We have an integrator who wants an air-powered, hand-guided manipulator for bobbins, on a wheeled base. It's for a film plant where one operator takes coils off the slitters and stands them up for the next machine. A coil weighs up to 50 kg, is 825 mm across and 95 mm thick, and has a 390 mm bore. It lies flat and has to be picked up by the bore, then tipped 90 degrees. We've promised 50 kg, a 2,500 mm working radius and 1,800 mm of lift. It should also reach in to 1.1 m from its own centre, and turn round and round without limit.

There's no electricity at the lines, only dry air at 6 bar, up to 1,000 l/min, on a G1/2 connection. The machine moves between halls, so no floor anchors. Two people push it, the doors are 2.85 m high and the truck's tail lift takes 1,500 kg. Parked, everything except the arm must stand within 1.4 m square. With a full coil at full reach it needs at least 1.3 times the moment that would tip it. If the air fails or someone hits stop, it stays where it is and keeps hold of the coil. No wrong button may drop a coil in mid-air.

The integrator sets each one up for its site. They may hang their own gripping end on it, and some sites want the operator on the other side. We expect about 40 a year, and I'd like to build it for around 18,000 euros. How it's made and who supplies what is up to you.

# The design

## The load case that sizes everything

The worst moment comes with the arm stretched level and the coil tipped outward, which carries its middle another 350 mm out. I estimate 140 kg of arm and gripper beyond the boom, 50 kg of coil and 60 kg of boom links. Each mass times its radius adds up to about 490 kg·m, or 4.8 kNm about the column, and I size for 4.9 kNm.

## Weight instead of anchors

A floor plate would be lighter, but the machine has to move. So the base is its own counterweight: an 860 mm square frame of solid 100 mm steel bars, filled with a 50 mm deck and two 40 mm slabs. Four screw jacks stand 884 mm apart.

Base, pedestal and column weigh about 1,165 kg. Over the nearest side that holds 1,165 × 0.442 = 515 kg·m against 380 kg·m outside the feet, or 1.35 times. The three slabs weigh 436 kg. Without them only 322 kg·m would hold, and the machine would tip.

The steel is sawn bar and plain plate, which suits the price aim.

## A rigid arm that stays level

A rope balancer loses at once, because a tipped coil hangs 350 mm off its line and would swing. A carriage on a mast would keep its reach at every height. But 4.9 kNm on rollers 400 mm apart presses 12 kN on each pair, and 1% rolling friction already costs the operator about 245 N.

I choose a parallelogram boom of 1,450 mm on ball bearings, then a vertical elbow and an 870 mm forearm. The parallelogram keeps the elbow axis upright, so the coil doesn't run away sideways. The elbow folds 150 degrees each way, which brings the tool in to 980 mm with the boom level.

Both links are 100 × 60 × 5 mm box section in S355. The upper one bends at about 2.7 kNm just outside its tail plates: 2.7 kNm / 35,300 mm³ = 76 MPa, and tension brings it to about 84 MPa.

## Floating the load on air

One cylinder pulls down a 370 mm tail on the upper link. The boom swings from 41 degrees down to 36 up, which takes 461 mm of a 470 mm stroke.

With a 200 mm bore and 40 mm rod, 2.65 bar gives 8.0 kN × 0.37 m = 2.96 kNm, which balances the loaded arm. Empty, it needs 2.0 bar. A 125 mm bore would need 7 bar, more than the supply has. The 200 mm bore works at under half the supply, so the balance survives a pressure dip.

The cylinder stands nearly upright, so its torque falls with the boom angle almost as the load's does. At the very top it is about 3% short, some 60 N at the tool.

The load knob ends at 2.8 bar. An overload valve opens at 3 bar, which lifts about 80 kg; some 105 kg would tip the base.

## Turning without winding up a hose

The column turns on two opposed tapered roller bearings of 80 mm bore, 163 mm between centres. Each sees 4.9 kNm / 0.163 m = 30 kN, against a static rating of around 200 kN. Their housing is the one casting, in ductile iron; the price aim keeps nearly everything else to cut plate, bar, tube, turned steel and catalogue parts. Air rises through the hollow spindle by a rotary union, so the slew has no stop.

Pedestal and column are tubes of 190 mm with 30 mm walls. The column works at only 9 MPa, and at 15 MPa in the weld at its foot; the wall is there as ballast. The weakest section is the slew spindle's 80 mm seat: 4.9 kNm / 49,800 mm³ = 98 MPa, against a yield of about 285 MPa for S355 that thick.

The forearm hangs from a one-piece 42CrMo4 spindle, with no weld between its shaft and flange. At 1.5 kNm its 50 mm seat with a 25 mm bore works at 130 MPa. Both spindles' shoulders are drawn sharp, so their radius and fatigue must be worked out before release.

Slew and elbow each have a disc and a caliper closed by a 1,500 N spring. At a friction of 0.4 they hold about 190 and 150 Nm. Air at 4.5 bar lifts the piston with 1,940 N.

## Tipping the coil

The gripper swings on a pin at the foot of the post. Two cylinders of 100 mm bore and 300 mm stroke turn it through bent levers, with about 150 mm of leverage at both ends of the swing. One central cylinder would be simpler, but the handle's arm runs out exactly there. At 6 bar the pair gives 2 × 4.4 kN × 0.15 m = 1.3 kNm against a need of about 0.24 kNm, so the bore is a place to save. The coil's lower edge sweeps a 571 mm radius about a pin that is 395 mm up with the coil on the floor, so the arm must rise about 180 mm before it tips.

## Holding it by the bore

Three swinging jaws press polyurethane pads outward. Each 63 mm cylinder pulls with 1,750 N on a 47 mm lever, which puts 1,750 × 47 / 107 = 770 N on the bore. At a friction of 0.5 the three hold about 2.4 times the coil's weight. No ledge backs up the friction.

A plunger valve under one jaw feels the bore, and only then does the arm get its loaded pressure. To let go, the operator presses two buttons 260 mm apart. The arm then sinks slowly, and the jaws may open only once the cylinder's pressure stays down, which means that a coil of about 10 kg or more stands.

## When the air goes

A lock valve sits in the lift cylinder's port. Stop, shut-off or lost supply closes it, locks the tilt and applies both brakes. A 7.5 litre tank behind a check valve keeps the jaws fed.

## Hoses

Tool supply and signals run inside column, lower link, forearm and post. A 10 mm hose and a 12 mm sheath lie side by side in the 25 mm spindle bores. They bow out beside the elbow as slack for the lift.

## Building and servicing it

Weld the base and fit its feet, then screw on the pedestal. The slew unit is built round the column and set on top, and the rotary union goes in through a 100 × 180 mm hand hole. Head, links, elbow, lift cylinder, forearm, post and gripper follow, each on pins or screws. The hand hole also reaches the slew locknut. For service, lock the shut-off, lower the arm by hand and lock the tank's dump cock open; the tilt and jaw cylinders have vents of their own.

## Against the brief

- **Payload 50 kg:** met by the balance; grip friction to be tested.
- **Radius 2,500 mm:** met only with the boom level. It is about 2,345 mm with the coil on the floor and 2,223 mm at the top. Does the buyer need it there too?
- **Lift 1,800 mm:** missed with this gripper. The boom gives 1,804 mm, but the floor takes the lowest 300, so a coil rises about 1,500 mm. A pivot 300 mm higher would cure it, but the column would then be 2,875 mm and miss the doors. So the pivot must rise 250 mm, to 2,825 mm in all, and the post lose about 50 mm; a coil on the floor is then reached only to 2,145 mm. That is another 200 mm less where coils are picked up, so the buyer has to agree first. The lift cylinder then needs a rod 250 mm longer, as a higher shelf would put the lock valve's manual lowering at about 2,180 mm, too high for the hand.
- **Tipping 90 degrees:** met, once the coil is raised.
- **Reach in to 1.1 m, endless turning:** met. The arm folds in to 980 mm at worst and the slew has no stop. Low down a flat coil must clear the corner feet and the push handle, which reach 680 mm out from the column's axis; with the coil's own 412.5 mm that makes 1,093 mm. Feet and handle 40 mm further out would raise the tipping margin to 1.5, but the coil would need about 1,130 mm. The castors stand in with the feet, or their wheels would hit the raised pads.
- **Air, 6 bar and 1,000 l/min on G1/2:** met for one movement at a time; lifting at 0.5 m/s takes about 840 l/min. Tipping meanwhile adds 550 and overdraws the supply, so the tilt must be throttled from 3.6 to about 13 seconds, or locked while the arm lifts. Nothing on the machine needs electricity.
- **Doors 2.85 m:** met at 2,575 mm with the boom level, and still at 2,825 mm with the higher pivot.
- **Mass 1,500 kg:** about 1,365 kg by estimate, and 1,400 kg with the taller column and the swivel brake; to be weighed before it goes on a tail lift.
- **Footprint 1.4 m:** met; 1,125 × 989 mm over push handle and feet.
- **Tipping margin 1.3:** not yet shown on the jacks, at 1.35 on estimated masses; missed on the castors. With 30 kg more column and about 8 kg of swivel brake at the tool, the jacks give 528 against 396 kg·m, or 1.33, and the arm must be weighed to confirm that. Another 5 kg at the tool would use up the margin, and smaller tilt cylinders would then have to save it. On the castors a full coil at full reach tips the machine: with the wheels swung inward, 346 kg·m holds against 416. Nothing forces the operator to lower the jacks first. Floor feelers on all four feet must switch the supply in the pedestal, so that the arm stays locked until they stand. How a feeler follows a foot that screws up and down has still to be worked out. The model that follows has no feelers, swivel brake, weight valve or higher pivot yet, and these hold up its release.
- **Pushing by two people, hand force:** to be tested.
- **Stop and air failure:** missed at the swivel. Lift, tilt, slew and elbow lock and the jaws stay shut, but the swivel has no brake, so a tipped coil can still turn about the post on a sloping floor. It needs a spring brake like the elbow's, but on a disc as large as the slew's, so that the caliper clears the swivel's upper flange. Its air line has still to be worked out, as two hoses already take 22 mm of the elbow's 25 mm bore. The slew's 190 Nm holds 4.8 kNm only on slopes up to about 2 degrees, so the base must first be levelled on its jacks. How far the lift sinks as its trapped air leaks is to be tested.
- **No drop in mid-air:** missed with a light coil, otherwise to be tested; the set-down check needs a coil of about 10 kg or more. A lighter one could fall, so a valve in the gripper must feel its weight, flat and tipped, and keep the jaws shut. Whether it feels the lightest coil is to be tested.
- **Other gripping ends:** partly met. Three M12 screws free the hub, but a new end must bring its own valve to sense the load, or the arm stays at its empty balance, and its own weight valve, or a light load could fall.
- **Operator on the other side:** met by putting the whole post on half a turn round. Its screws sit at 45, 90 and 135 degrees and again at 225, 270 and 315, so they and the two dowels fit both ways. The spare mounting pad alone won't do: the post has no hose hole on that side, and the coil tips that way and would hit the handle.
- **18,000 euros:** not costed; parts, welding and machining must be priced for 40 a year before release.

design.py (build123d, millimetres) builds the pieces and their assembly, and ends with product, the parts list, where each made piece names the folder of its shop programs. Its other words: bodies: what moves as one, the first standing still; joins: how the copies of a body hold; joints: a tree, each at 0 in the pose drawn; stops: copies that meet at the end of a range; loops: pins that close a linkage; cables: drawn only; order: each copy with the way it comes from, and how far; show: about six seconds of the product at work; yearly: how many are made in a year; spec: the ratings, loads, sizes and flows of such a product; drives: what moves each axis; tools: tool points with their payload. Part 1 of 4:

FILE: design.py
"""Pneumatic bobbin manipulator on a wheeled base: 50 kg, 2500 mm radius, 1800 mm lift."""
import math

from build123d import *


# ---- Arm: axes and links
REACH = 2500
BOOM_L, ELBOW_L = 1450, 180
FOREARM_L = REACH - BOOM_L - ELBOW_L
PIVOT_Z, LINK_PITCH = 2340, 165
BOOM_ANGLE = -25.5
BOOM_LOW, BOOM_HIGH = -41, 36  # 1800 mm of lift
ELBOW_SWING, SWIVEL_SWING, TILT_SWING = 150, 170, 90
PAYLOAD, AIR_BAR = 50, 6
# The arm balances at 2.0 bar empty and 2.65 bar with the payload. The load knob ends at LIFT_BAR, and the overload valve, ahead of the lock valve, opens at OVERLOAD_BAR.
# Level, stretched and tilted with the payload, the base holds 1.35 times the moment that tips it; 105 kg would tip it, and the overload valve lifts 80 at most.
# A loaded descent that the lock valve stops peaks at 3.3 bar with the boom level, and at 5 bar from 0.7 m/s just over the floor. The cap's safety valve opens at RELIEF_BAR.
LIFT_BAR, OVERLOAD_BAR, RELIEF_BAR = 2.8, 3, 7
WELD_PLAY = 0.5  # side room between welded pieces
SEAT_FIT, BALL_FIT, SHAFT_FIT = 0.04, 0.01, 0.02  # interference of cups and bushes (P7), ball bearings (M7) and spindles (m5)

# ---- Base
BASE_SIDE, BAR, BAR_R, BASE_Z = 860, 100, 10, 140  # solid billets: the base is the counterweight
DECK_Z = BASE_Z + BAR
CORNER_W, CORNER_L = 90, BAR * math.sqrt(2)
CORNER_OUT = BASE_SIDE / math.sqrt(2) - CORNER_W / 2
BAR_L = BASE_SIDE - BAR - CORNER_W * math.sqrt(2)
SLAB_T, BALLAST_T, SLAB_GAP = 50, 40, 0.1  # the deck and two ballast slabs fill the frame and hang 30 below it
CASTOR_AT, CASTOR_TRAIL, WHEEL_D, WHEEL_W = 332, 35, 100, 45
JACK_AT, JACK_D, JACK_PITCH = 442, 30, 3.5  # a flat coil on the floor passes the pads and the push handle at a radius of 1100
OUTRIGGER_W, OUTRIGGER_H, OUTRIGGER_L, OUTRIGGER_PLATE_T = 50, 55, 85, 12
OUTRIGGER_SCREWS = (68, 78)
JACK_OUT = JACK_AT * math.sqrt(2) - CORNER_OUT - OUTRIGGER_PLATE_T
PAD_D, PAD_H, JACK_TOP, JACK_STUD = 105, 35, 245, 20
HANDWHEEL_D, HANDWHEEL_BORE, HANDWHEEL_HUB = 100, 14, 30
JACK_FLATS = (24, 16, 4)  # for a spanner, to level the base: across, long, under the handwheel
PUSH_D, PUSH_WALL, PUSH_R, PUSH_X, PUSH_Z, PUSH_BACK = 40, 3, 60, 300, 750, 160
PUSH_SCREWS, LEG_PLUG_L, SADDLE_T = (25, 75), 95, 3  # above the base's underside

# ---- Pedestal and slew bearing
FOOT_SIDE, FOOT_T, FOOT_SCREW_AT = 580, 30, 260  # the foot plate is ballast too
TUBE_D, TUBE_WALL = 190, 30  # no fit lies in the raw bore
PEDESTAL_Z, FLANGE_Z = DECK_Z + FOOT_T, 890
FLANGE_D, FLANGE_T, FLANGE_PCD, FLANGE_BORE = 300, 20, 250, 148
PEDESTAL_L = FLANGE_Z - FLANGE_T - PEDESTAL_Z
STRUT_T, STRUT_H, STRUT_IN, STRUT_OUT, STRUT_ROOT = 15, 280, 145, 245, 115
SLEW_H, SLEW_SPIGOT, SLEW_SHOULDER = 190, 15, 110  # the spigot ends inside the flange's turned bore
SLEW_DRAFT, SLEW_FILLET = 1.2, 10  # the housing's barrel stays as cast
SLEW_BEARING = (80, 125, 29, 22)  # 32016 X: bore, outside, width, cup
SLEW_LOW, SLEW_HIGH = 9, 143  # the cups' shoulders above the flange joint
SLEW_SEAL, SLEW_NUT = (100, 125, 12), (80, 105, 18)
SLEW_DISC_D, DISC_T, SLEW_DISC_PCD = 350, 6, 160
SLEW_DISC_Z = FLANGE_Z + SLEW_H
SPINDLE_Z = SLEW_DISC_Z + DISC_T + 4
SLEW_CONE_TOP = FLANGE_Z + SLEW_HIGH + SLEW_BEARING[2] - SPINDLE_Z
SLEW_CONE_END = FLANGE_Z + SLEW_LOW - SLEW_BEARING[2] - SPINDLE_Z
SLEW_SPACER = (SLEW_BEARING[0] + 0.3, 95, 30)  # brings the locknut down into the hand hole: bore, outside, length
SLEW_END = SLEW_CONE_END - SLEW_SPACER[2] - SLEW_NUT[2] - 3
HOSE_BORE, HOSE_FUNNEL, GREASE_Z = 25, 5, 100
HAND_HOLE, HAND_HOLE_Z = (100, 180, 25), 755  # passes the rotary union with its fittings: wide, high, corners
SERVICE_COVER, SERVICE_SCREWS = (106, 200, 3), (90, 160)  # degrees round the tube, height and thickness
UNION_D, UNION_L, UNION_STUD, FITTING_D, FITTING_L = 64, 78, 16, 21, 22
TORQUE_ARM, TORQUE_ARM_Z, TORQUE_PLAY = (8, 106), 775, 4  # keeps the union's body from turning, loose in the cover: diameter and reach
INLET_Z, INLET_SPOT_D, INLET_SEAT = 600, 40, TUBE_D / 2 - 4  # the bulkhead in the pedestal's wall
INLET_MOUTH, INLET_END, COCK_AT, COCK_D = 58, 125, 146, 16  # from the axis: its push-in end, its outer end and the shut-off on it

# ---- Column and head
COLUMN_Z, HEAD_Z = SPINDLE_Z + FLANGE_T, 1970
COLUMN_BEVEL, COLUMN_SPIGOT = 15, 12  # the butt weld that fills this bevel bears 14 MPa at 4.6 kN m, and is dressed flush
HEAD_SIDE, HEAD_T, HEAD_BORE, HEAD_SCREWS = 230, 20, 110, (190, 110)
COLUMN_L = HEAD_Z - HEAD_T - COLUMN_Z
CHEEK_W, CHEEK_T, CHEEK_GAP, CHEEK_TOP = 225, 20, 160, 2575
SPACER_D, SPACER_PITCH, SPACER_Z = 30, 78, 2550
STOP_AT, STOP_W, STOP_T, BUFFER_D, BUFFER_H = 130, 50, 25, 50, 25
SHELF_Z, SHELF_T, SHELF_W, SHELF_OUT = 1245, 15, 130, 410
GUSSET_H, GUSSET_OUT = 110, 385
LUG_T, LUG_W, LUG_R, LUG_GAP = 20, 125, 32, 70
TANK_D, TANK_H, TANK_DOME, TANK_Y, TANK_Z = 170, 400, 55, -255, 1665
TANK_BRACKET_T, TANK_BRACKET_SPAN, TANK_SCREW, TANK_LUG_T = 10, 210, (38, 152), 6
TANK_PORT_TURN, TANK_PORT_Z, TANK_BOSS = 150, 45, (24, 10)  # on the tank's far side, the gauge above its middle and the dump cock below
DUMP_AT, DUMP_D, DUMP_L = 18, 12, 50
BOX_W, BOX_H, BOX_D, BOX_T, BOX_LIP, BOX_Y, BOX_Z = 290, 390, 180, 2, 28, 115, 1675
RAIL_T, RAIL_L, BOX_SCREWS, BOX_HOLE = 15, 280, (200, 270), 50
HINGE_AT, HINGE_Y, HINGE_D, HINGE_L, DOOR_SWING = (BOX_W / 2 + 6, BOX_D + 6), 120, 12, 30, 120
CATCH_AT = (0, -BOX_H / 2 - 9, BOX_D + BOX_T)
VALVE_PLATE, VALVE_H, VALVE_SCREWS = (228, 350, 8), 43, 36
GROMMET_HOLE, SIDE_HOLE_Y, FLOOR_HOLE_AT = 32, -77, 45
FILTER_AT, BOOSTER_AT, LOGIC_AT, REGULATOR_AT = (-70, -80), (70, -80), (70, 75), (-70, 100)  # 70 or more between facing ports, for their fittings
OVERLOAD_AT = 15  # the booster's second outlet, above its middle
CALIPER_TURN = 90
CALIPER_PAD, CALIPER_EARS, CALIPER_TOP, CALIPER_LIFT, CALIPER_SHELF_T = -18, (14, 46), 40, 1, 12  # from the disc's rim
CALIPER_BORE, CALIPER_STEM = 80, 30  # the air lifts the piston by the ring round its stem

# ---- Lift cylinder: the short catalogue build (body = stroke + 111), with end cushions, ports G3/4 and a rod thread M27x2
LIFT_X, LIFT_Z = -332, SHELF_Z + 55
LIFT_BORE, LIFT_ROD, LIFT_CAP, LIFT_CAP_T, LIFT_TIES = 200, 40, 220, 40, 175
LIFT_STROKE, LIFT_PISTON = 470, 31
LIFT_BODY = LIFT_STROKE + LIFT_PISTON + 2 * LIFT_CAP_T
LIFT_NOSE, LIFT_FOOT, LIFT_FOOT_T = 45, 50, 15
LIFT_PORT, LIFT_PORT_X = (26.4, 16), -12
BLEED_X, BLEED_D, BLEED_L = 66, 22, 45  # the release's bleed valve, behind the rod-side cap
LIFT_EYE = (30, 70, 37, 110, 27)  # ISO 8139: bore, head, width, length, thread
LIFT_NUT_H, LIFT_BUSH = 13.5, (30, 38, 20)

# ---- Boom
LINK_H, LINK_W, LINK_WALL, LINK_R, LINK_END, LINK_CAP_T = 100, 60, 5, 12, 50, 5
TAIL_L = 370
TAIL_SPARE, TAIL_END, TAIL_TUBE, TAIL_T = 315, 475, 250, 20
LINK_HOSE_AT, LINK_HOSE_D = 200, 40
BOOM_HOSE_TURN, BOOM_HOSE_BOW = (40, 60), 160  # slack for the lift: a turn in the column (radius, rise a quarter) and a bow beside the elbow
BOSS_D, BOSS_L = 80, 110
BOOM_BEARING = (30, 62, 20)  # 4206-2RS C3
BOOM_CLIP = (65, 2, 5.5)  # DIN 472: groove, thickness, width
PIN_D, PIN_HOLE, PIN_CAP_D, PIN_CAP_T, RING_D = 30, 30.05, 42, 8, 38
PIN_PLAY, PIN_SHORT = 0.04, 0.4  # each pin ends short, so that its caps clamp what it carries
SLEEVE_D, SLEEVE_PROUD = 36, 0.2  # the boom pins' rings go in from outside, through the fork's plates
TUBE_COLLAR = (BOOM_BEARING[1] - 1, 16)  # keeps the distance tube on the axis until the pin is in
JIG_PLAY = 0.25  # of a pin in lugs that are bored first and welded on a mandrel

# ---- Elbow, from the upper link's pin
ELBOW_T, ELBOW_GAP, ELBOW_W, ELBOW_TOP, ELBOW_ARM, ELBOW_BOTTOM = 15, 120, 110, 50, -95, -210
TIE_D = 16
KNUCKLE_D, KNUCKLE_H, KNUCKLE_Z, KNUCKLE_CAP_H, KNUCKLE_CAP_PCD = 120, 128, -216, 32, 100
ELBOW_BEARING = (50, 80, 20, 15.5)  # 32010 X
ELBOW_LOW, ELBOW_CLIP = 30, (83.5, 2.5, 7)  # the cups' backs lie on rings DIN 472
ELBOW_HIGH = KNUCKLE_H - ELBOW_BEARING[2]  # the locknut stands clear above the housing, for spanner and key
CAP_LID, CAP_BORE = 3, 77  # the bore is the least that the cage of a 32010 X takes
ELBOW_SEAL, ELBOW_NUT = (65, 80, 8), (50, 70, 14)
# A dog on the spindle's flange ends each swing on a bumper between the plates. From 0.5 m/s at the tool (17 J) that gives 7 mm at 5 kN, from 1 m/s 12 mm at 14 kN.
DOG, DOG_SHANK, DOG_PLAY = (40, 20, 20), (18, 14), 2  # radial, across, high; the shank's diameter and length
BUMPER_L, BUMPER_BASE = 25, 4  # its face is the dog's
STOP_BLOCK, STOP_BLOCK_AT = (40, 32), 86  # its section, and its middle behind the axis
RELIEF_X = (50, 90)  # the plates' lower edge rises 15 between these, so that the dog passes under it
ELBOW_DISC_D, RUN_GAP, DOWEL_D = 285, 1.5, 8

# ---- Forearm, swivel and post
ARM, ARM_WALL, POST_WALL, ARM_R, ARM_END, ARM_CAP_T = 75, 4, 3, 8, 40, 5
ARM_FLANGE_D, ARM_FLANGE_T, ARM_PCD, ARM_PILOT, ARM_HOSE_D = 200, 15, 165, 60, 40
ARM_SCREW_ANGLES = (45, 90, 135, 225, 270, 315)
SWIVEL_D, SWIVEL_H, SWIVEL_FLANGE_T = 110, 86, 12
SWIVEL_BEARING = (40, 68, 19, 14.5)  # 32008 X
SWIVEL_SEAL, SWIVEL_NUT, SWIVEL_STOP = (50, 68, 8), (40, 58, 11), (44.5, 10, 20)
STOP_PLAY, STOP_DEPTH = 1, 9  # of the groove for the stop pin, whose sizes are radius, diameter and length
SWIVEL_LOW, SWIVEL_HIGH = 29, SWIVEL_H - SWIVEL_BEARING[2]  # this locknut stands clear too, and is set on the bench
TILT_Z, TILT_BLOCK, TILT_BLOCK_L, TILT_PIN_D = 425, (80, 50), 132, 25
TILT_BUSH = (25, 32, 25, 39, 3.5)  # bore, outside, length, flange, flange thickness
POST_HOSE_D, POST_HOSE_Z = 25, (530, 790, 1110)
GRIP_HOSE_BOW = 85  # the jaws' hoses bow out so far beyond their ports, as slack for the tilt

# ---- Tilt cylinders: the short catalogue build (body = stroke + 113), with the rod, thread M20x1.5, tie rods and trunnion of ISO 15552
TRUNNION_X, TRUNNION_Y, TRUNNION_Z, TRUNNION_W = -165, 125, 950, 132
TILT_BORE, TILT_ROD, TILT_CAP, TILT_CAP_T, TILT_TIES, TILT_BACK = 100, 25, 115, 33, 89, 205
TILT_PISTON = 47
TILT_EYE = (20, 50, 25, 77, 20)  # ISO 8139
MOUNT_W, MOUNT_H, MOUNT_T, MOUNT_SCREW_PITCH, ACCESSORY_W, ACCESSORY_T = 480, 190, 8, 70, 140, 6
BRACKET_T, BRACKET_FOOT, BRACKET_R = 20, 32, 29
BRACKET_OFF = TRUNNION_W / 2 + 1 + BRACKET_T / 2
CRANK, LEVER_W, LEVER_T, LEVER_GAP, LEVER_DROP = 150, 70, 8, 94, 95
LEVER_PLATE = (110, 390, 10)

# ---- Operator's handle
HANDLE_Z, HANDLE_X, HANDLE_TUBE, HANDLE_WALL, HANDLE_END = 665, -434, 40, 2.5, 355
HANDLE_PLATE, HANDLE_SCREWS, HANDLE_HOSE_D = (124, 100, 10), (96, 70), 35
HANDLE_GROMMET = (38, 32)  # hole in the post, and bore
LOOP_D, LOOP_WALL, LOOP_R, LOOP_W, LOOP_L, LOOP_Z, LOOP_SLOPE = 25, 2, 40, 330, 265, 375, 61
PANEL_W, PANEL_T, PANEL_NOTCH = 130, 3, (60, 115)
CONSOLE, CONSOLE_AT, CONSOLE_SCREWS = (115, 110, 45), 180, (85, 80)
CONSOLE_GRID, STOP_TRAVEL = (58, 37), 5
RELEASE_GAP, RELEASE_D, RELEASE_TRAVEL = 260, 16, 3  # clear between the two shrouded release buttons (ISO 13851)
RELEASE_BODY, RELEASE_AT, BUTTON_TAB = (26, 30), (60, (RELEASE_GAP + RELEASE_D) / 2), (36, 60, PANEL_T)  # under each thumb

# ---- Gripper: radii from the tool's axis, heights above the floor
JAW_ANGLES = (180, 60, -60)
HUB_AF, HUB_Z, HUB_BORE, HUB_PCD = 130, 195, 25, 66
HUB_TOP = TILT_Z - LEVER_DROP - LEVER_PLATE[2]
SPIDER_T, SPIDER_R, SPIDER_W, SPIDER_HUB = 20, 305, 44, 85
BLOCK, BLOCK_SCREWS = (70, 50, 40), (247, 291)
JAW_PIVOT, JAW_TOP, JAW_PIN_D, JAW_OPEN = (265, 215), (275, 262), 12, 12
JAW_BUSH = (JAW_PIN_D, 15, 20, 18, 1.5)
JAW_T, JAW_GAP, JAW_HEEL, JAW_TOE, JAW_NOSE_R = 8, 54, 268, (186, 166), 20
SOLE_Z, SOLE_T, SOLE_IN, SOLE_W, SOLE_WIDE = 130, 12, 142, 86, 130
GRIP_PAD_D, GRIP_PAD_H, GRIP_PAD_Y, GRIP_SQUEEZE = 50, 45, 45, 0.3
GRIP_BORE, GRIP_SIDE, GRIP_L, GRIP_SCREWS, GRIP_ROD, GRIP_STUD = 63, 76, 64, 56.5, 16, 22  # ISO 21287, stroke 15, M12x1.25
GRIP_SPARE = 5  # stroke left when the pads grip
GRIP_ROD_END = HUB_AF / 2 + GRIP_L + 8 + GRIP_SPARE
PUSHER, PUSHER_H, PUSHER_FROM, PUSHER_TO = 20, 30, GRIP_ROD_END + 6, 293
PUSHER_SLOT, PUSHER_SLOT_TOP = (5, 12.2), 1.25  # the jaw's pin rises 0.8 and sinks 3.1 over the stroke
SENSOR, SENSOR_FROM, SENSOR_SLOT = (42, 34, 25), 144, 6  # the coil valve under a jaw's sole, set on two radial slots
SENSOR_SCREWS = [(156, -11), (156, 11)]
PLUNGER_Z, PLUNGER_IN, PLUNGER_OVER = 113, 4, 8  # it switches at 2, the bore presses it in by 4, and more is left than the pads' lining is thick
COIL_D, COIL_BORE, COIL_H, COIL_Z = 825, 390, 95, 30
GRIP_PAD_X = math.sqrt((COIL_BORE / 2 - GRIP_PAD_D / 2 + GRIP_SQUEEZE) ** 2 - GRIP_PAD_Y**2)

PITCH = {5: 0.8, 6: 1, 8: 1.25, 10: 1.5, 12: 1.75, 16: 2, 27: 2}
G14, G38, G12 = (13.16, 1.337), (16.66, 1.337), (20.95, 1.814)  # pipe threads ISO 228: diameter, pitch
UP = (Align.CENTER, Align.CENTER, Align.MIN)


def polar(r, degrees):
    return r * math.cos(math.radians(degrees)), r * math.sin(math.radians(degrees))


def corners(w, h):
    return [(x * w / 2, y * h / 2) for x in (-1, 1) for y in (-1, 1)]


def tail_pin(angle):
    """Where the lift cylinder's rod holds the tail, as x and z."""
    x, z = polar(-TAIL_L, angle)
    return x, PIVOT_Z + z


def barrel_r(z):
    """The slew housing's outside radius; it is the column's at the grease nipple's height."""
    return TUBE_D / 2 + (GREASE_Z - z) * math.tan(math.radians(SLEW_DRAFT))


def lift_length(angle):
    return math.dist((LIFT_X, LIFT_Z), tail_pin(angle))


# ---- Worked out from the sizes above
ELBOW_X = polar(BOOM_L, BOOM_ANGLE)[0]
ELBOW_Z = PIVOT_Z + polar(BOOM_L, BOOM_ANGLE)[1]
KNUCKLE_X = ELBOW_X + ELBOW_L
TOOL_X = KNUCKLE_X + FOREARM_L
ELBOW_DISC_Z = ELBOW_Z + KNUCKLE_Z - RUN_GAP - ARM_FLANGE_T - DISC_T
FOREARM_Z = ELBOW_DISC_Z - ARM_FLANGE_T - ARM / 2
SWIVEL_Z = FOREARM_Z - ARM / 2 - ARM_FLANGE_T - SWIVEL_H
POST_TOP = SWIVEL_Z - RUN_GAP - SWIVEL_FLANGE_T - ARM_FLANGE_T
POST_Z = TILT_Z + TILT_BLOCK[1] / 2
MOUNT_X = -ARM / 2 - MOUNT_T
HANDLE_ROOT = -ARM / 2 - 2 * HANDLE_PLATE[2]
LIFT_L, LIFT_SHORT, LIFT_LONG = lift_length(BOOM_ANGLE), lift_length(BOOM_HIGH), lift_length(BOOM_LOW)
LIFT_BACK = LIFT_FOOT + LIFT_FOOT_T
LIFT_TOP = LIFT_BACK + LIFT_BODY
LIFT_SPARE = (LIFT_STROKE - LIFT_LONG + LIFT_SHORT) / 2
LIFT_PORTS = [(LIFT_PORT_X, -1, LIFT_BACK + LIFT_CAP_T / 2), (LIFT_PORT_X, -1, LIFT_TOP - LIFT_CAP_T / 2), (0, 1, LIFT_TOP - LIFT_CAP_T / 2)]  # x, side, z
TILT_L = math.dist((TRUNNION_X, TRUNNION_Z), (-CRANK, TILT_Z + CRANK))
TILT_STROKE = 2 * CRANK
TILT_FRONT = TILT_STROKE + TILT_PISTON + 2 * TILT_CAP_T - TILT_BACK
GRIP_STROKE = (JAW_TOP[1] - JAW_PIVOT[1]) * math.sin(math.radians(JAW_OPEN))
SIDE_HOLE_AT = BOX_T + VALVE_PLATE[2] + VALVE_H / 2
BOSS_SHOULDER = BOSS_L / 2 - BOOM_BEARING[2]
ELBOW_NUT_Z = ELBOW_HIGH + ELBOW_BEARING[2]
SWIVEL_NUT_Z = SWIVEL_HIGH + SWIVEL_BEARING[2]
BLEED_PORT = (BLEED_X, LIFT_CAP / 2, LIFT_TOP - LIFT_CAP_T / 2)
STOP_BLOCK_Z = DOG_PLAY - RUN_GAP
DOG_ROOF = STOP_BLOCK_Z + DOG[2]
BUMPER_BACK = DOG[1] / 2 + BUMPER_L
PLUNGER_L = COIL_BORE / 2 - SENSOR_FROM - SENSOR[0] + PLUNGER_IN + 6
ARM_SCREWS = [polar(ARM_PCD / 2, a) for a in ARM_SCREW_ANGLES]
ARM_DOWELS = [(-ARM_PCD / 2, 0), (ARM_PCD / 2, 0)]
ELBOW_DOWEL, DOG_AT = ARM_DOWELS
FOOT_SCREWS = [(x, y) for x in (-FOOT_SCREW_AT, 0, FOOT_SCREW_AT) for y in (-FOOT_SCREW_AT, 0, FOOT_SCREW_AT) if x or y]
FLANGE_SCREWS = [polar(FLANGE_PCD / 2, 22.5 + 45 * k) for k in range(8)]
SERVICE_HOLES = corners(*SERVICE_SCREWS)
DISC_SCREWS = [polar(SLEW_DISC_PCD / 2, 60 * k) for k in range(6)]
CAP_SCREWS = [polar(KNUCKLE_CAP_PCD / 2, 45 + 90 * k) for k in range(4)]
HUB_SCREWS = [polar(HUB_PCD / 2, a + 60) for a in JAW_ANGLES]
VALVE_HOLES = [(x + s * VALVE_SCREWS / 2, y) for x, y in (FILTER_AT, BOOSTER_AT, LOGIC_AT, REGULATOR_AT) for s in (-1, 1)]
INNER_SCREWS = [(s * (TRUNNION_Y - BRACKET_OFF), k * MOUNT_SCREW_PITCH) for s in (-1, 1) for k in (-1, 0, 1)]
OUTER_SCREWS = [(s * (TRUNNION_Y + BRACKET_OFF), k * MOUNT_SCREW_PITCH) for s in (-1, 1) for k in (-1, 1)]


# ======== Sketches and features that many pieces use
def facing(point, normal):
    """A place on a face: its z points out of the material."""
    return Plane(point, z_dir=normal).location


def on_round(r, degrees, z):
    """A place on the outside of an upright tube."""
    return facing((*polar(r, degrees), z), (*polar(1, degrees), 0))


def bumper_seat(side):
    """Where a bumper stands on the elbow's stop block, from the housing's axis; its z points at the dog as that arrives, and its x is radial."""
    return Rot(0, 0, side * ELBOW_SWING) * Pos(DOG_AT[0], side * BUMPER_BACK, STOP_BLOCK_Z + DOG[2] / 2) * Rot(side * 90, 0, 0)


def outline(*points):
    """A polygon in XY; a third number rounds that corner."""
    with BuildSketch() as sketch:
        with BuildLine():
            Polyline(*[p[:2] for p in points], close=True)
        make_face()
        for x, y, *radius in points:
            if radius:
                fillet(sketch.vertices().sort_by_distance((x, y, 0))[0], radius[0])
    return sketch.sketch


def half_section(*points):
    """Half the section of a turned piece, as radius and height; a third number chamfers that corner."""
    path = []
    for before, here, after in zip(points[-1:] + points[:-1], points, points[1:] + points[:1]):
        corner = Vector(*here[:2])
        path += [corner + (Vector(*other[:2]) - corner).normalized() * here[2] for other in (before, after)] if len(here) > 2 else [corner]
    with BuildSketch(Plane.XZ) as sketch:
        with BuildLine():
            Polyline(*path, close=True)
        make_face()
    return sketch.sketch


def box_section(plane, w, h, wall, radius):
    with BuildSketch(plane) as sketch:
        RectangleRounded(w, h, radius)
        RectangleRounded(w - 2 * wall, h - 2 * wall, radius - wall, mode=Mode.SUBTRACT)
    return sketch.sketch


def tangent(point, centre, radius, side):
    """Where a line from the point touches the circle."""
    towards = math.degrees(math.atan2(point[1] - centre[1], point[0] - centre[0]))
    x, y = polar(radius, towards + side * math.degrees(math.acos(radius / math.dist(point, centre))))
    return centre[0] + x, centre[1] + y


class TappedHole(BasePartObject):
    """A blind thread, with the tap drill's hole three pitches deeper."""

    def __init__(self, d, depth, pitch=None):
        pitch = pitch or PITCH[d]
        core, floor = (d - pitch) / 2, -depth - 3 * pitch
        points = [(0, 0, 0), (d / 2, 0, 0), (d / 2, 0, -depth), (core, 0, -depth), (core, 0, floor), (0, 0, floor - 0.6 * core)]
        super().__init__(Solid.revolve(Face(Wire.make_polygon(points)), 360, Axis.Z), mode=Mode.SUBTRACT)


def ring(bore, outside, length, edge=0.5):
    with BuildPart() as piece:
        revolve(half_section((bore / 2, 0, edge), (outside / 2, 0, edge), (outside / 2, length, edge), (bore / 2, length, edge)))
    return piece.part


def tapped_rod(d, length, thread, depth):
    """A pin or spacer, tapped at both ends; centred on its length."""
    with BuildPart() as piece:
        Cylinder(d / 2, length)
        chamfer(piece.edges().filter_by(GeomType.CIRCLE), 1)
        with Locations(*[facing((0, 0, s * length / 2), (0, 0, s)) for s in (-1, 1)]):
            TappedHole(thread, depth)
    return piece.part


def drilled_plate(w, h, t, radius, *holes):
    """A rectangular plate with groups of through holes: (diameter, places)."""
    with BuildPart() as piece:
        with BuildSketch():
            RectangleRounded(w, h, radius)
        extrude(amount=t)
        for d, places in holes:
            with Locations(*places):
                Hole(d / 2)
    return piece.part


def stop_groove_span(stop, swing):
    """Half the angle between the ends of a groove in which the stop pin lets a joint swing so far."""
    return swing - math.degrees(STOP_PLAY / 2 / stop[0])


def stop_groove(stop, swing):
    with BuildSketch() as sketch:
        with BuildLine() as line:
            span = stop_groove_span(stop, swing)
            CenterArc((0, 0), stop[0], -span, 2 * span)
        SlotArc(line.edges()[0], stop[1] + STOP_PLAY)
    return sketch.sketch


def clip_grooves(seat, clip, low, high):
    """Profile points, from the top down, of a bore's grooves for two rings DIN 472 whose outer faces lie at low and high."""
    root, t = clip[0] / 2, clip[1]
    return [p for a, b in ((high + 0.15, high - t), (low + t, low - 0.15)) for p in ((seat, a), (root, a), (root, b), (seat, b))]


def thread_end(d, start, end, pitch, relief):
    """Profile points of a spindle's end: its bearing seat ends at start, then come a relief groove and the thread to end."""
    way, root = math.copysign(1, end - start), d / 2 - 0.75 * pitch
    return [((d + SHAFT_FIT) / 2, start), (root, start), (root, start + way * relief), (d / 2, start + way * relief), (d / 2, end, 0.75 * pitch)]


# ======== Base
def make_base_bar():
    with BuildPart() as bar:
        with BuildSketch(Plane.YZ):
            RectangleRounded(BAR, BAR, BAR_R)
        extrude(amount=BAR_L, both=True)
        for s in (-1, 1):
            split(bisect_by=Plane((s * BAR_L / 2, 0, 0), z_dir=(s, 1, 0)), keep=Keep.BOTTOM)
    return bar.part


def make_rear_bar():
    with BuildPart() as bar:
        add(make_base_bar())
        with Locations(*[facing((s * PUSH_X, -BAR / 2, z - BAR / 2), (0, -1, 0)) for s in (-1, 1) for z in PUSH_SCREWS]):
            TappedHole(10, 23)
    return bar.part


def make_corner_block():
    """Its outer end is at x = 0."""
    with BuildPart() as block:
        Box(CORNER_L, CORNER_W, BAR, align=(Align.MAX, Align.CENTER, Align.CENTER))
        with Locations((CASTOR_AT * math.sqrt(2) - CORNER_OUT, 0, BAR / 2)):
            CounterBoreHole(17.5 / 2, 26 / 2, 17)
        with Locations(*[facing((0, y, z), (1, 0, 0)) for y, z in corners(*OUTRIGGER_SCREWS)]):
            TappedHole(10, 21)
    return block.part


def base_slab(t):
    with BuildPart() as slab:
        with BuildSketch() as plan:
            Rectangle(BASE_SIDE - 2 * BAR - 2 * SLAB_GAP, BASE_SIDE - 2 * BAR - 2 * SLAB_GAP)
            chamfer(plan.vertices(), CORNER_W / math.sqrt(2))
        extrude(amount=t)
    return slab.part


def make_ballast_slab():
    return base_slab(BALLAST_T)


def make_deck_slab():
    with BuildPart() as slab:
        add(base_slab(SLAB_T))
        with Locations(*[(x, y, SLAB_T) for x, y in FOOT_SCREWS]):
            TappedHole(16, 29)
    return slab.part


def make_outrigger_plate():
    return drilled_plate(CORNER_W, BAR, OUTRIGGER_PLATE_T, 6, (11, corners(*OUTRIGGER_SCREWS)))


def make_outrigger():
    with BuildPart() as block:
        with BuildSketch(Plane.YZ):
            RectangleRounded(OUTRIGGER_W, OUTRIGGER_H, 5)
        extrude(amount=OUTRIGGER_L)
        with Locations((JACK_OUT, 0, 0)):
            Hole(JACK_D / 2)
    return block.part


def make_jack_screw():
    """M30 in the outrigger, M16 in the pad; z is the height above the floor."""
    with BuildPart() as screw:
        foot, top = PAD_H - JACK_STUD, JACK_TOP + HANDWHEEL_HUB
        revolve(half_section((0, foot), *thread_end(16, PAD_H, foot, 2, 4)[:0:-1], (JACK_D / 2, PAD_H, 2.5), (JACK_D / 2, JACK_TOP, 2.5),
                             (HANDWHEEL_BORE / 2 - 0.02, JACK_TOP), (HANDWHEEL_BORE / 2 - 0.02, top, 1), (0, top)))
        with Locations(facing((0, 0, JACK_TOP + 9), (1, 0, 0))):
            Hole(5 / 2)
        across, length, under = JACK_FLATS
        with Locations(*[(0, s * (across + JACK_D) / 2, JACK_TOP - under - length / 2) for s in (-1, 1)]):
            Box(JACK_D, JACK_D, length, mode=Mode.SUBTRACT)
    return screw.part


def make_push_handle():
    """The legs' ends are at z = 0."""
    with BuildPart() as handle:
        top = PUSH_Z - BASE_Z
        with BuildLine() as path:
            FilletPolyline((PUSH_X, 0, 0), (PUSH_X, 0, top), (PUSH_X, PUSH_BACK, top), (-PUSH_X, PUSH_BACK, top), (-PUSH_X, 0, top), (-PUSH_X, 0, 0), radius=PUSH_R)
        with BuildSketch(Plane((PUSH_X, 0, 0))):
            Circle(PUSH_D / 2)
            Circle(PUSH_D / 2 - PUSH_WALL, mode=Mode.SUBTRACT)
        sweep(path=path.wire())
        with Locations(*[facing((s * PUSH_X, 0, z), (0, 1, 0)) for s in (-1, 1) for z in PUSH_SCREWS]):
            Hole(11 / 2)
    return handle.part


def make_leg_plug():
    """Welded into the push handle's leg, so that the screws clamp through solid steel"""
    with BuildPart() as plug:
        r = PUSH_D / 2 - PUSH_WALL - 0.2
        revolve(half_section((0, -4), (PUSH_D / 2, -4, 1), (PUSH_D / 2, 0), (r, 0), (r, LEG_PLUG_L, 1), (0, LEG_PLUG_L)))
        with Locations(*[facing((0, 0, z), (0, 1, 0)) for z in PUSH_SCREWS]):
            Hole(11 / 2)
    return plug.part


# ======== Pedestal and slew bearing
def make_foot_plate():
    return drilled_plate(FOOT_SIDE, FOOT_SIDE, FOOT_T, 15, (17.5, FOOT_SCREWS), (100, [(0, 0)]))


def make_pedestal_tube():
    with BuildPart() as tube:
        with BuildSketch():
            Circle(TUBE_D / 2)
            Circle(TUBE_D / 2 - TUBE_WALL, mode=Mode.SUBTRACT)
        extrude(amount=PEDESTAL_L)
        with BuildSketch(Plane.XZ):
            with Locations((0, HAND_HOLE_Z - PEDESTAL_Z)):
                RectangleRounded(*HAND_HOLE)
        extrude(amount=-TUBE_D / 2, mode=Mode.SUBTRACT)
        with Locations(on_round(TUBE_D / 2, 90, INLET_Z - PEDESTAL_Z)):
            Hole(INLET_SPOT_D / 2, TUBE_D / 2 - INLET_SEAT)
            Hole(27 / 2, 1.5 * TUBE_WALL)  # M27x2 for the bulkhead
        with Locations(*[on_round(TUBE_D / 2, 90 + a, HAND_HOLE_Z - PEDESTAL_Z + z) for a, z in SERVICE_HOLES]):
            TappedHole(6, 12)
    return tube.part


def make_service_cover():
    """Rolled to the pedestal, over its hand hole; it is the loose stop of the union's torque arm, and carries no pipe"""
    arc, height, t = SERVICE_COVER
    with BuildPart() as cover:
        with BuildSketch(Plane.XZ):
            with Locations((TUBE_D / 2 + t / 2, 0)):
                Rectangle(t, height)
        revolve(revolution_arc=arc)
        with Locations(*[on_round(TUBE_D / 2 + t, arc / 2 + a, z) for a, z in SERVICE_HOLES]):
            Hole(6.6 / 2, 2 * t)
        with Locations(on_round(TUBE_D / 2 + t, arc / 2, TORQUE_ARM_Z - HAND_HOLE_Z)):
            Hole(TORQUE_ARM[0] / 2 + TORQUE_PLAY, 2 * t)
    return cover.part


def make_strut():
    with BuildPart() as strut:
        r = TUBE_D / 2
        extrude(outline((STRUT_IN, 0), (STRUT_OUT, 0), (STRUT_OUT, 15, 15), (r + 20, STRUT_H, 15), (r, STRUT_H), (r, STRUT_ROOT)), STRUT_T, dir=(0, 0, 1))
    return strut.part


def make_pedestal_flange():
    """z = 0 is the joint's face; the screws come from below."""
    with BuildPart() as flange:
        revolve(half_section((FLANGE_BORE / 2, -FLANGE_T), (FLANGE_D / 2, -FLANGE_T), (FLANGE_D / 2, 0), (FLANGE_BORE / 2, 0, 1)))
        with Locations(*[facing((x, y, -FLANGE_T), (0, 0, -1)) for x, y in FLANGE_SCREWS]):
            CounterBoreHole(17.5 / 2, 26 / 2, FLANGE_T / 2)
    return flange.part


def make_slew_housing():
    with BuildPart() as housing:
        seat, pilot = (SLEW_BEARING[1] - SEAT_FIT) / 2, FLANGE_BORE / 2 - 0.2
        revolve(half_section((seat, -SLEW_SPIGOT, 1), (pilot, -SLEW_SPIGOT, 1), (pilot, 0), (FLANGE_D / 2, 0, 1), (FLANGE_D / 2, FLANGE_T),
                             (barrel_r(FLANGE_T), FLANGE_T), (barrel_r(SLEW_H), SLEW_H), (seat, SLEW_H, 1), (seat, SLEW_HIGH),
                             (SLEW_SHOULDER / 2, SLEW_HIGH), (SLEW_SHOULDER / 2, SLEW_LOW), (seat, SLEW_LOW)))
        fillet(housing.edges().filter_by_position(Axis.Z, FLANGE_T, FLANGE_T).filter_by(GeomType.CIRCLE).sort_by(SortBy.RADIUS)[0], SLEW_FILLET)
        with Locations(*FLANGE_SCREWS):
            Hole(16 / 2)
        with Locations(*[(x, y, SLEW_H) for x, y in DISC_SCREWS]):
            TappedHole(6, 12)
        with Locations(on_round(TUBE_D / 2 + 0.2, 90, GREASE_Z)):
            Hole(10 / 2, 45)  # grease nipple
    return housing.part


def make_slew_disc():
    with BuildPart() as disc:
        Cylinder(SLEW_DISC_D / 2, DISC_T, align=UP)
        Hole(SLEW_SHOULDER / 2)
        with Locations(*[(x, y, DISC_T) for x, y in DISC_SCREWS]):
            CounterSinkHole(6.6 / 2, 13.5 / 2, counter_sink_angle=90)
    return disc.part


def make_slew_spindle():
    """Hollow for the air line; M80x2 for the locknut, M27x2 for the rotary union. Its spigot centres the column tube, and its bevel takes the butt weld"""
    with BuildPart() as spindle:
        d, spigot, top = SLEW_BEARING[0], TUBE_D / 2 - TUBE_WALL - WELD_PLAY, FLANGE_T + COLUMN_SPIGOT
        revolve(half_section((HOSE_BORE / 2, top, HOSE_FUNNEL), (spigot, top, 2), (spigot, FLANGE_T), (TUBE_D / 2, FLANGE_T, COLUMN_BEVEL), (TUBE_D / 2, 0, 1),
                             (SLEW_SEAL[0] / 2, 0), (SLEW_SEAL[0] / 2, SLEW_CONE_TOP, 1), ((d + SHAFT_FIT) / 2, SLEW_CONE_TOP),
                             *thread_end(d, SLEW_CONE_END + 3, SLEW_END, 2, 4), (27 / 2, SLEW_END), (27 / 2, SLEW_END + 20), (HOSE_BORE / 2, SLEW_END + 20)))
    return spindle.part


def make_slew_spacer():
    return ring(*SLEW_SPACER, 1)


# ======== Column
def make_column_tube():
    with BuildPart() as tube:
        with BuildSketch():
            Circle(TUBE_D / 2)
            Circle(TUBE_D / 2 - TUBE_WALL, mode=Mode.SUBTRACT)
        extrude(amount=COLUMN_L)
        for side, z, d in ((1, BOX_Z, BOX_HOLE), (-1, TANK_Z, HOSE_BORE)):  # hose ways
            with Locations(facing((0, side * TUBE_D / 2, z - COLUMN_Z), (0, side, 0))):
                Hole(d / 2, 1.5 * TUBE_WALL)
    return tube.part


def make_column_plate():
    return drilled_plate(HEAD_SIDE, HEAD_SIDE, HEAD_T, 10, (16, corners(*HEAD_SCREWS)), (HEAD_BORE, [(0, 0)]))


def make_shelf():
    with BuildPart() as shelf:
        with BuildSketch():
            add(outline((0, -SHELF_W / 2), (0, SHELF_W / 2), (-SHELF_OUT, SHELF_W / 2, 10), (-SHELF_OUT, -SHELF_W / 2, 10)))
            Circle(TUBE_D / 2, mode=Mode.SUBTRACT)
        extrude(amount=SHELF_T, dir=(0, 0, 1))
    return shelf.part


def make_shelf_gusset():
    with BuildPart() as gusset:
        extrude(outline((-TUBE_D / 2, 0), (-GUSSET_OUT, 0), (-GUSSET_OUT, -6), (-TUBE_D / 2, -GUSSET_H)), SHELF_T, dir=(0, 0, 1))
    return gusset.part


def lug(width, height, bore):
    """A triangular lug with its pin at the origin and its foot toward -y."""
    with BuildPart() as piece:
        left, right = (-width / 2, -height), (width / 2, -height)
        with BuildSketch():
            with BuildLine():
                Polyline(tangent(left, (0, 0), LUG_R, -1), left, right, tangent(right, (0, 0), LUG_R, 1))
                ThreePointArc(tangent(right, (0, 0), LUG_R, 1), (0, LUG_R), tangent(left, (0, 0), LUG_R, -1))
            make_face()
        extrude(amount=LUG_T, dir=(0, 0, 1))
        Hole(bore / 2)
    return piece.part


def make_shelf_lug():
    return lug(LUG_W, LIFT_Z - SHELF_Z, PIN_D + JIG_PLAY)


def make_cylinder_lug():
    return lug(LUG_W + 15, LIFT_FOOT, LIFT_BUSH[1])


def make_cylinder_foot():
    return drilled_plate(LIFT_CAP, LIFT_CAP, LIFT_FOOT_T, 8, (13.5, corners(LIFT_TIES, LIFT_TIES)))


def make_tank_bracket():
    with BuildPart() as bracket:
        out = TANK_Y + TANK_D / 2 + 3
        with BuildSketch():
            add(outline((-72, 0), (-72, -TUBE_D / 2), (-55, out, 8), (55, out, 8), (72, -TUBE_D / 2), (72, 0)))
            Circle(TUBE_D / 2, mode=Mode.SUBTRACT)
        extrude(amount=TANK_BRACKET_T, dir=(0, 0, 1))
        with Locations(*[(s * TANK_SCREW[0], -TANK_SCREW[1]) for s in (-1, 1)]):
            Hole(8 / 2)
    return bracket.part


def make_box_rail():
    with BuildPart() as rail:
        with BuildSketch():
            with Locations((0, BOX_Y)):
                RectangleRounded(RAIL_L, 36, 4, align=(Align.CENTER, Align.MAX))
            Circle(TUBE_D / 2, mode=Mode.SUBTRACT)
        extrude(amount=RAIL_T)
        with Locations(*[facing((s * BOX_SCREWS[0] / 2, BOX_Y, RAIL_T / 2), (0, 1, 0)) for s in (-1, 1)]):
            TappedHole(8, 18)
    return rail.part


def caliper_shelf(disc_d, seat):
    """A fork round the caliper's neck; x runs out from the joint's axis, and seat is what it is welded to."""
    with BuildPart() as shelf:
        rim = disc_d / 2
        tip = rim + CALIPER_EARS[0] + 15
        with BuildSketch():
            add(outline((0, -42), (rim - 55, -60), (tip, -60, 6), (tip, 60, 6), (rim - 55, 60), (0, 42)))
            with Locations((rim + CALIPER_PAD + 30, 0)):
                SlotCenterToCenter(60, 70, mode=Mode.SUBTRACT)
            add(seat, mode=Mode.SUBTRACT)
        extrude(amount=CALIPER_SHELF_T, dir=(0, 0, 1))
        with Locations(*[(rim + CALIPER_EARS[0], s * CALIPER_EARS[1]) for s in (-1, 1)]):
            Hole(9 / 2)
    return shelf.part


def make_slew_brake_shelf():
    with BuildSketch() as seat:
        Circle(TUBE_D / 2)
    return caliper_shelf(SLEW_DISC_D, seat.sketch)


def make_head_plate():
    return drilled_plate(HEAD_SIDE, HEAD_SIDE, HEAD_T, 10, (17.5, corners(*HEAD_SCREWS)), (HEAD_BORE, [(0, 0)]))


def make_cheek():
    """The upper pin is at the origin; z = CHEEK_T is the outer face."""
    with BuildPart() as cheek:
        foot, top = HEAD_Z + HEAD_T - PIVOT_Z, CHEEK_TOP - PIVOT_Z
        extrude(outline((-CHEEK_W / 2, foot), (CHEEK_W / 2, foot), (CHEEK_W / 2, top, 20), (-CHEEK_W / 2, top, 20)), CHEEK_T, dir=(0, 0, 1))
        with Locations((0, 0), (0, -LINK_PITCH)):
            Hole(SLEEVE_D / 2)
        with Locations(*[(k * SPACER_PITCH, SPACER_Z - PIVOT_Z, CHEEK_T) for k in (-1, 0, 1)]):
            CounterSinkHole(11 / 2, 22.5 / 2, counter_sink_angle=90)
    return cheek.part


def make_head_spacer():
    return tapped_rod(SPACER_D, CHEEK_GAP, 10, 18)


def make_stop_bar():
    with BuildPart() as bar:
        Box(STOP_W, CHEEK_GAP, STOP_T, align=UP)
        with Locations((0, 0, STOP_T)):
            TappedHole(10, 15)
    return bar.part


# ======== Control box: x across, y up, z out from its back
def make_box_shell():
    with BuildPart() as shell:
        with BuildSketch(Plane.XZ):
            with Locations((0, BOX_D / 2)):
                RectangleRounded(BOX_W, BOX_D, 2 * BOX_T)
                RectangleRounded(BOX_W - 2 * BOX_T, BOX_D - 2 * BOX_T, BOX_T, mode=Mode.SUBTRACT)
            with Locations((0, BOX_D)):
                Rectangle(BOX_W - 2 * BOX_LIP, 4 * BOX_T, mode=Mode.SUBTRACT)
        extrude(amount=BOX_H / 2 - BOX_T, both=True)
        Hole(BOX_HOLE / 2)
        with Locations(*corners(*BOX_SCREWS)):
            Hole(9 / 2, 2 * BOX_T)
        with Locations(facing((BOX_W / 2, SIDE_HOLE_Y, SIDE_HOLE_AT), (1, 0, 0))):
            Hole(GROMMET_HOLE / 2, 2 * BOX_T)  # lift hose, lock pilot and load sense
    return shell.part


def make_box_roof():
    return drilled_plate(BOX_W, BOX_D, BOX_T, 2 * BOX_T)


def make_box_floor():
    return drilled_plate(BOX_W, BOX_D, BOX_T, 2 * BOX_T, (GROMMET_HOLE, [(0, BOX_D / 2 - FLOOR_HOLE_AT)]))  # brake hose and exhaust air


def make_box_door():
    return drilled_plate(BOX_W, BOX_H, BOX_T, 5)


def make_valve_plate():
    return drilled_plate(*VALVE_PLATE, 8, (9, corners(*BOX_SCREWS)), (6, VALVE_HOLES), (BOX_HOLE, [(0, 0)]))


# ======== Boom: x along the link from its pin in the head, z along the pins
def link_tube(back, hose_holes):
    with BuildPart() as tube:
        extrude(box_section(Plane.YZ.offset(-back), LINK_H, LINK_W, LINK_WALL, LINK_R), back + BOOM_L + LINK_END)
        with Locations((0, 0), (BOOM_L, 0)):
            Hole(BOSS_D / 2 + 0.1)
        for x in hose_holes:
            with Locations((x, 0, -LINK_W / 2)):
                Hole(LINK_HOSE_D / 2, 2 * LINK_WALL)
    return tube.part


def make_upper_link():
    return link_tube(TAIL_TUBE, [])


def make_lower_link():
    return link_tube(LINK_END, [LINK_HOSE_AT, BOOM_L - LINK_HOSE_AT])


def make_link_cap():
    return drilled_plate(LINK_H - 4, LINK_W - 4, LINK_CAP_T, LINK_R - 2, (6, [(0, 0)]))  # vent


def make_link_boss():
    with BuildPart() as boss:
        seat, half = (BOOM_BEARING[1] - BALL_FIT) / 2, BOSS_L / 2
        revolve(half_section((seat, -half, 1), (BOSS_D / 2, -half, 1), (BOSS_D / 2, half, 1), (seat, half, 1),
                             *clip_grooves(seat, BOOM_CLIP, -BOSS_SHOULDER, BOSS_SHOULDER)))
    return boss.part


def make_tail_plate():
    with BuildPart() as plate:
        half = LINK_H / 2
        extrude(outline((-TAIL_END, -half, 20), (LINK_END + 20, -half, 8), (LINK_END + 20, half, 8), (-TAIL_END, half, 20)), TAIL_T, dir=(0, 0, 1))
        Hole(BOSS_D / 2 + 0.2)
        with Locations((-TAIL_L, 0)):
            Hole(PIN_HOLE / 2)
        with Locations((-TAIL_SPARE, 0)):
            Hole(16 / 2)
    return plate.part


def make_head_pin():
    return tapped_rod(PIN_D - PIN_PLAY, CHEEK_GAP + 2 * CHEEK_T - PIN_SHORT, 10, 20)


def make_elbow_pin():
    return tapped_rod(PIN_D - PIN_PLAY, ELBOW_GAP + 2 * ELBOW_T - PIN_SHORT, 10, 20)


def make_tail_pin():
    return tapped_rod(PIN_D - PIN_PLAY, LINK_W + 2 * TAIL_T - PIN_SHORT, 10, 20)


def make_shelf_pin():
    return tapped_rod(PIN_D - PIN_PLAY, LUG_GAP + 2 * LUG_T - PIN_SHORT, 10, 20)


def make_pin_cap():
    with BuildPart() as cap:
        revolve(half_section((11 / 2, 0), (PIN_CAP_D / 2, 0), (PIN_CAP_D / 2, PIN_CAP_T, 2), (22.5 / 2, PIN_CAP_T), (11 / 2, PIN_CAP_T - 11.5 / 2)))
    return cap.part


def boom_sleeve(fork):
    """From the bearing's inner ring out through a fork of that outside width; the pin's caps clamp both sleeves and bearings as one stack"""
    return ring(PIN_D, SLEEVE_D - PIN_PLAY, (fork - BOSS_L) / 2 + SLEEVE_PROUD, 0.8)


def make_head_ring():
    return boom_sleeve(CHEEK_GAP + 2 * CHEEK_T)


def make_elbow_ring():
    return boom_sleeve(ELBOW_GAP + 2 * ELBOW_T)


def make_distance_tube():
    with BuildPart() as tube:
        bore, length, collar = (PIN_D + 0.5) / 2, 2 * BOSS_SHOULDER, TUBE_COLLAR[0] / 2
        low, high = (length - TUBE_COLLAR[1]) / 2, (length + TUBE_COLLAR[1]) / 2
        revolve(half_section((bore, 0, 1), (RING_D / 2, 0, 0.5), (RING_D / 2, low), (collar, low, 1), (collar, high, 1), (RING_D / 2, high),
                             (RING_D / 2, length, 0.5), (bore, length, 1)))
    return tube.part


def make_tail_ring():
    return ring(PIN_D + 0.5, RING_D, (LINK_W - LIFT_EYE[2]) / 2 - WELD_PLAY)

# ======== Elbow
def elbow_plate(outer_z):
    """The upper pin is at the origin; the tie's screw is sunk into the face at outer_z."""
    with BuildPart() as plate:
        half = ELBOW_W / 2
        relief = KNUCKLE_Z + DOG_ROOF
        extrude(outline((-half, ELBOW_BOTTOM, 30), (RELIEF_X[0], ELBOW_BOTTOM, 30), (RELIEF_X[1], relief, 30), (ELBOW_L, relief), (ELBOW_L, ELBOW_ARM),
                        (half, ELBOW_ARM, 50), (half, ELBOW_TOP, 25), (-half, ELBOW_TOP, 25)), ELBOW_T, dir=(0, 0, 1))
        with Locations((0, 0), (0, -LINK_PITCH)):
            Hole(SLEEVE_D / 2)
        with Locations(facing((0, -LINK_PITCH / 2, outer_z), (0, 0, outer_z - ELBOW_T / 2))):
            CounterSinkHole(9 / 2, 18 / 2, counter_sink_angle=90)
    return plate.part


def make_front_elbow_plate():
    return elbow_plate(ELBOW_T)


def make_rear_elbow_plate():
    return elbow_plate(0)


def make_elbow_tie():
    return tapped_rod(TIE_D, ELBOW_GAP, 8, 18)


def make_elbow_housing():
    with BuildPart() as housing:
        seat = (ELBOW_BEARING[1] - SEAT_FIT) / 2
        revolve(half_section((seat, 0, 1), (KNUCKLE_D / 2, 0, 1), (KNUCKLE_D / 2, KNUCKLE_H, 1), (seat, KNUCKLE_H, 1),
                             *clip_grooves(seat, ELBOW_CLIP, ELBOW_LOW, ELBOW_HIGH)))
        with Locations(*[(x, y, KNUCKLE_H) for x, y in CAP_SCREWS]):
            TappedHole(6, 12)
    return housing.part


def make_stop_block():
    """Welded between the elbow's plates; a wedge below it backs both bumpers. The origin is the housing's"""
    with BuildPart() as block:
        with Locations((-STOP_BLOCK_AT, 0, STOP_BLOCK_Z)):
            Box(STOP_BLOCK[0], ELBOW_GAP, STOP_BLOCK[1], align=UP)
        with Locations(bumper_seat(1), bumper_seat(-1)):
            Box(2 * ELBOW_GAP, DOG[2], ELBOW_GAP, align=UP, mode=Mode.SUBTRACT)
            TappedHole(5, 7.5)
    return block.part


def make_elbow_dog():
    """Pressed into the spindle's flange up to its shoulder, which is at z = 0"""
    with BuildPart() as dog:
        Box(*DOG, align=UP)
        r = (DOG_SHANK[0] + SEAT_FIT) / 2
        revolve(half_section((0, 0), (r, 0), (r, -DOG_SHANK[1], 1), (0, -DOG_SHANK[1])))
    return dog.part


def make_elbow_cap():
    with BuildPart() as cap:
        pilot, room = ELBOW_BEARING[1] / 2 - 0.1, CAP_BORE / 2
        hole, lid = GROMMET_HOLE / 2, KNUCKLE_CAP_H - CAP_LID  # the tool's hoses go in on the axis
        revolve(half_section((room, -2), (pilot, -2, 0.5), (pilot, 0), (KNUCKLE_D / 2, 0), (KNUCKLE_D / 2, KNUCKLE_CAP_H, 2),
                             (hole, KNUCKLE_CAP_H), (hole, lid), (room, lid)))
        with Locations(*[(x, y, KNUCKLE_CAP_H) for x, y in CAP_SCREWS]):
            CounterBoreHole(6.6 / 2, 11 / 2, 6.5)
    return cap.part


def make_elbow_brake_shelf():
    with BuildSketch() as seat:
        Circle(KNUCKLE_D / 2)
        Rectangle(ELBOW_GAP / 2 + ELBOW_T, ELBOW_L, rotation=90 - CALIPER_TURN, align=Align.MIN)
    return caliper_shelf(ELBOW_DISC_D, seat.sketch)


def make_elbow_spindle():
    """One piece with its flange, without a weld, as the load hangs from it. z = 0 is the housing's lower face; M50x1.5 for the locknut"""
    with BuildPart() as spindle:
        d, face, land = ELBOW_BEARING[0], -RUN_GAP - ARM_FLANGE_T, ELBOW_LOW - ELBOW_BEARING[2]
        foot, top = face - DISC_T - 8, ELBOW_NUT_Z + ELBOW_NUT[2] + 2
        revolve(half_section((HOSE_BORE / 2, foot, 1), (ARM_PILOT / 2 - 0.3, foot, 1), (ARM_PILOT / 2 - 0.3, face), (ARM_FLANGE_D / 2, face, 1),
                             (ARM_FLANGE_D / 2, -RUN_GAP, 1), (ELBOW_SEAL[0] / 2, -RUN_GAP), (ELBOW_SEAL[0] / 2, land, 1), ((d + SHAFT_FIT) / 2, land),
                             *thread_end(d, ELBOW_NUT_Z - 2, top, 1.5, 3), (HOSE_BORE / 2, top, 1)))
        with Locations(*ARM_SCREWS):
            Hole(10 / 2)
        with Locations(ELBOW_DOWEL):
            Hole(DOWEL_D / 2)
        with Locations(DOG_AT):
            Hole(DOG_SHANK[0] / 2)
    return spindle.part


def arm_disc(d, t, dowels):
    """The flange pattern of forearm and post: a pilot bore, six screws and the dowels."""
    with BuildPart() as disc:
        Cylinder(d / 2, t, align=UP)
        Hole(ARM_PILOT / 2)
        with Locations(*ARM_SCREWS):
            Hole(11 / 2)
        with Locations(*dowels):
            Hole(8.2 / 2)
    return disc.part


def make_elbow_disc():
    return arm_disc(ELBOW_DISC_D, DISC_T, [ELBOW_DOWEL])


# ======== Forearm, swivel and post
def make_arm_flange():
    return arm_disc(ARM_FLANGE_D, ARM_FLANGE_T, ARM_DOWELS)


def make_forearm_tube():
    with BuildPart() as tube:
        extrude(box_section(Plane.YZ.offset(-ARM_END), ARM, ARM, ARM_WALL, ARM_R), FOREARM_L + 2 * ARM_END)
        with Locations((0, 0, ARM / 2), (FOREARM_L, 0, -ARM / 2)):
            Hole(ARM_HOSE_D / 2, 2 * ARM_WALL)
    return tube.part


def make_forearm_cap():
    return drilled_plate(ARM - 4, ARM - 4, ARM_CAP_T, ARM_R - 2)
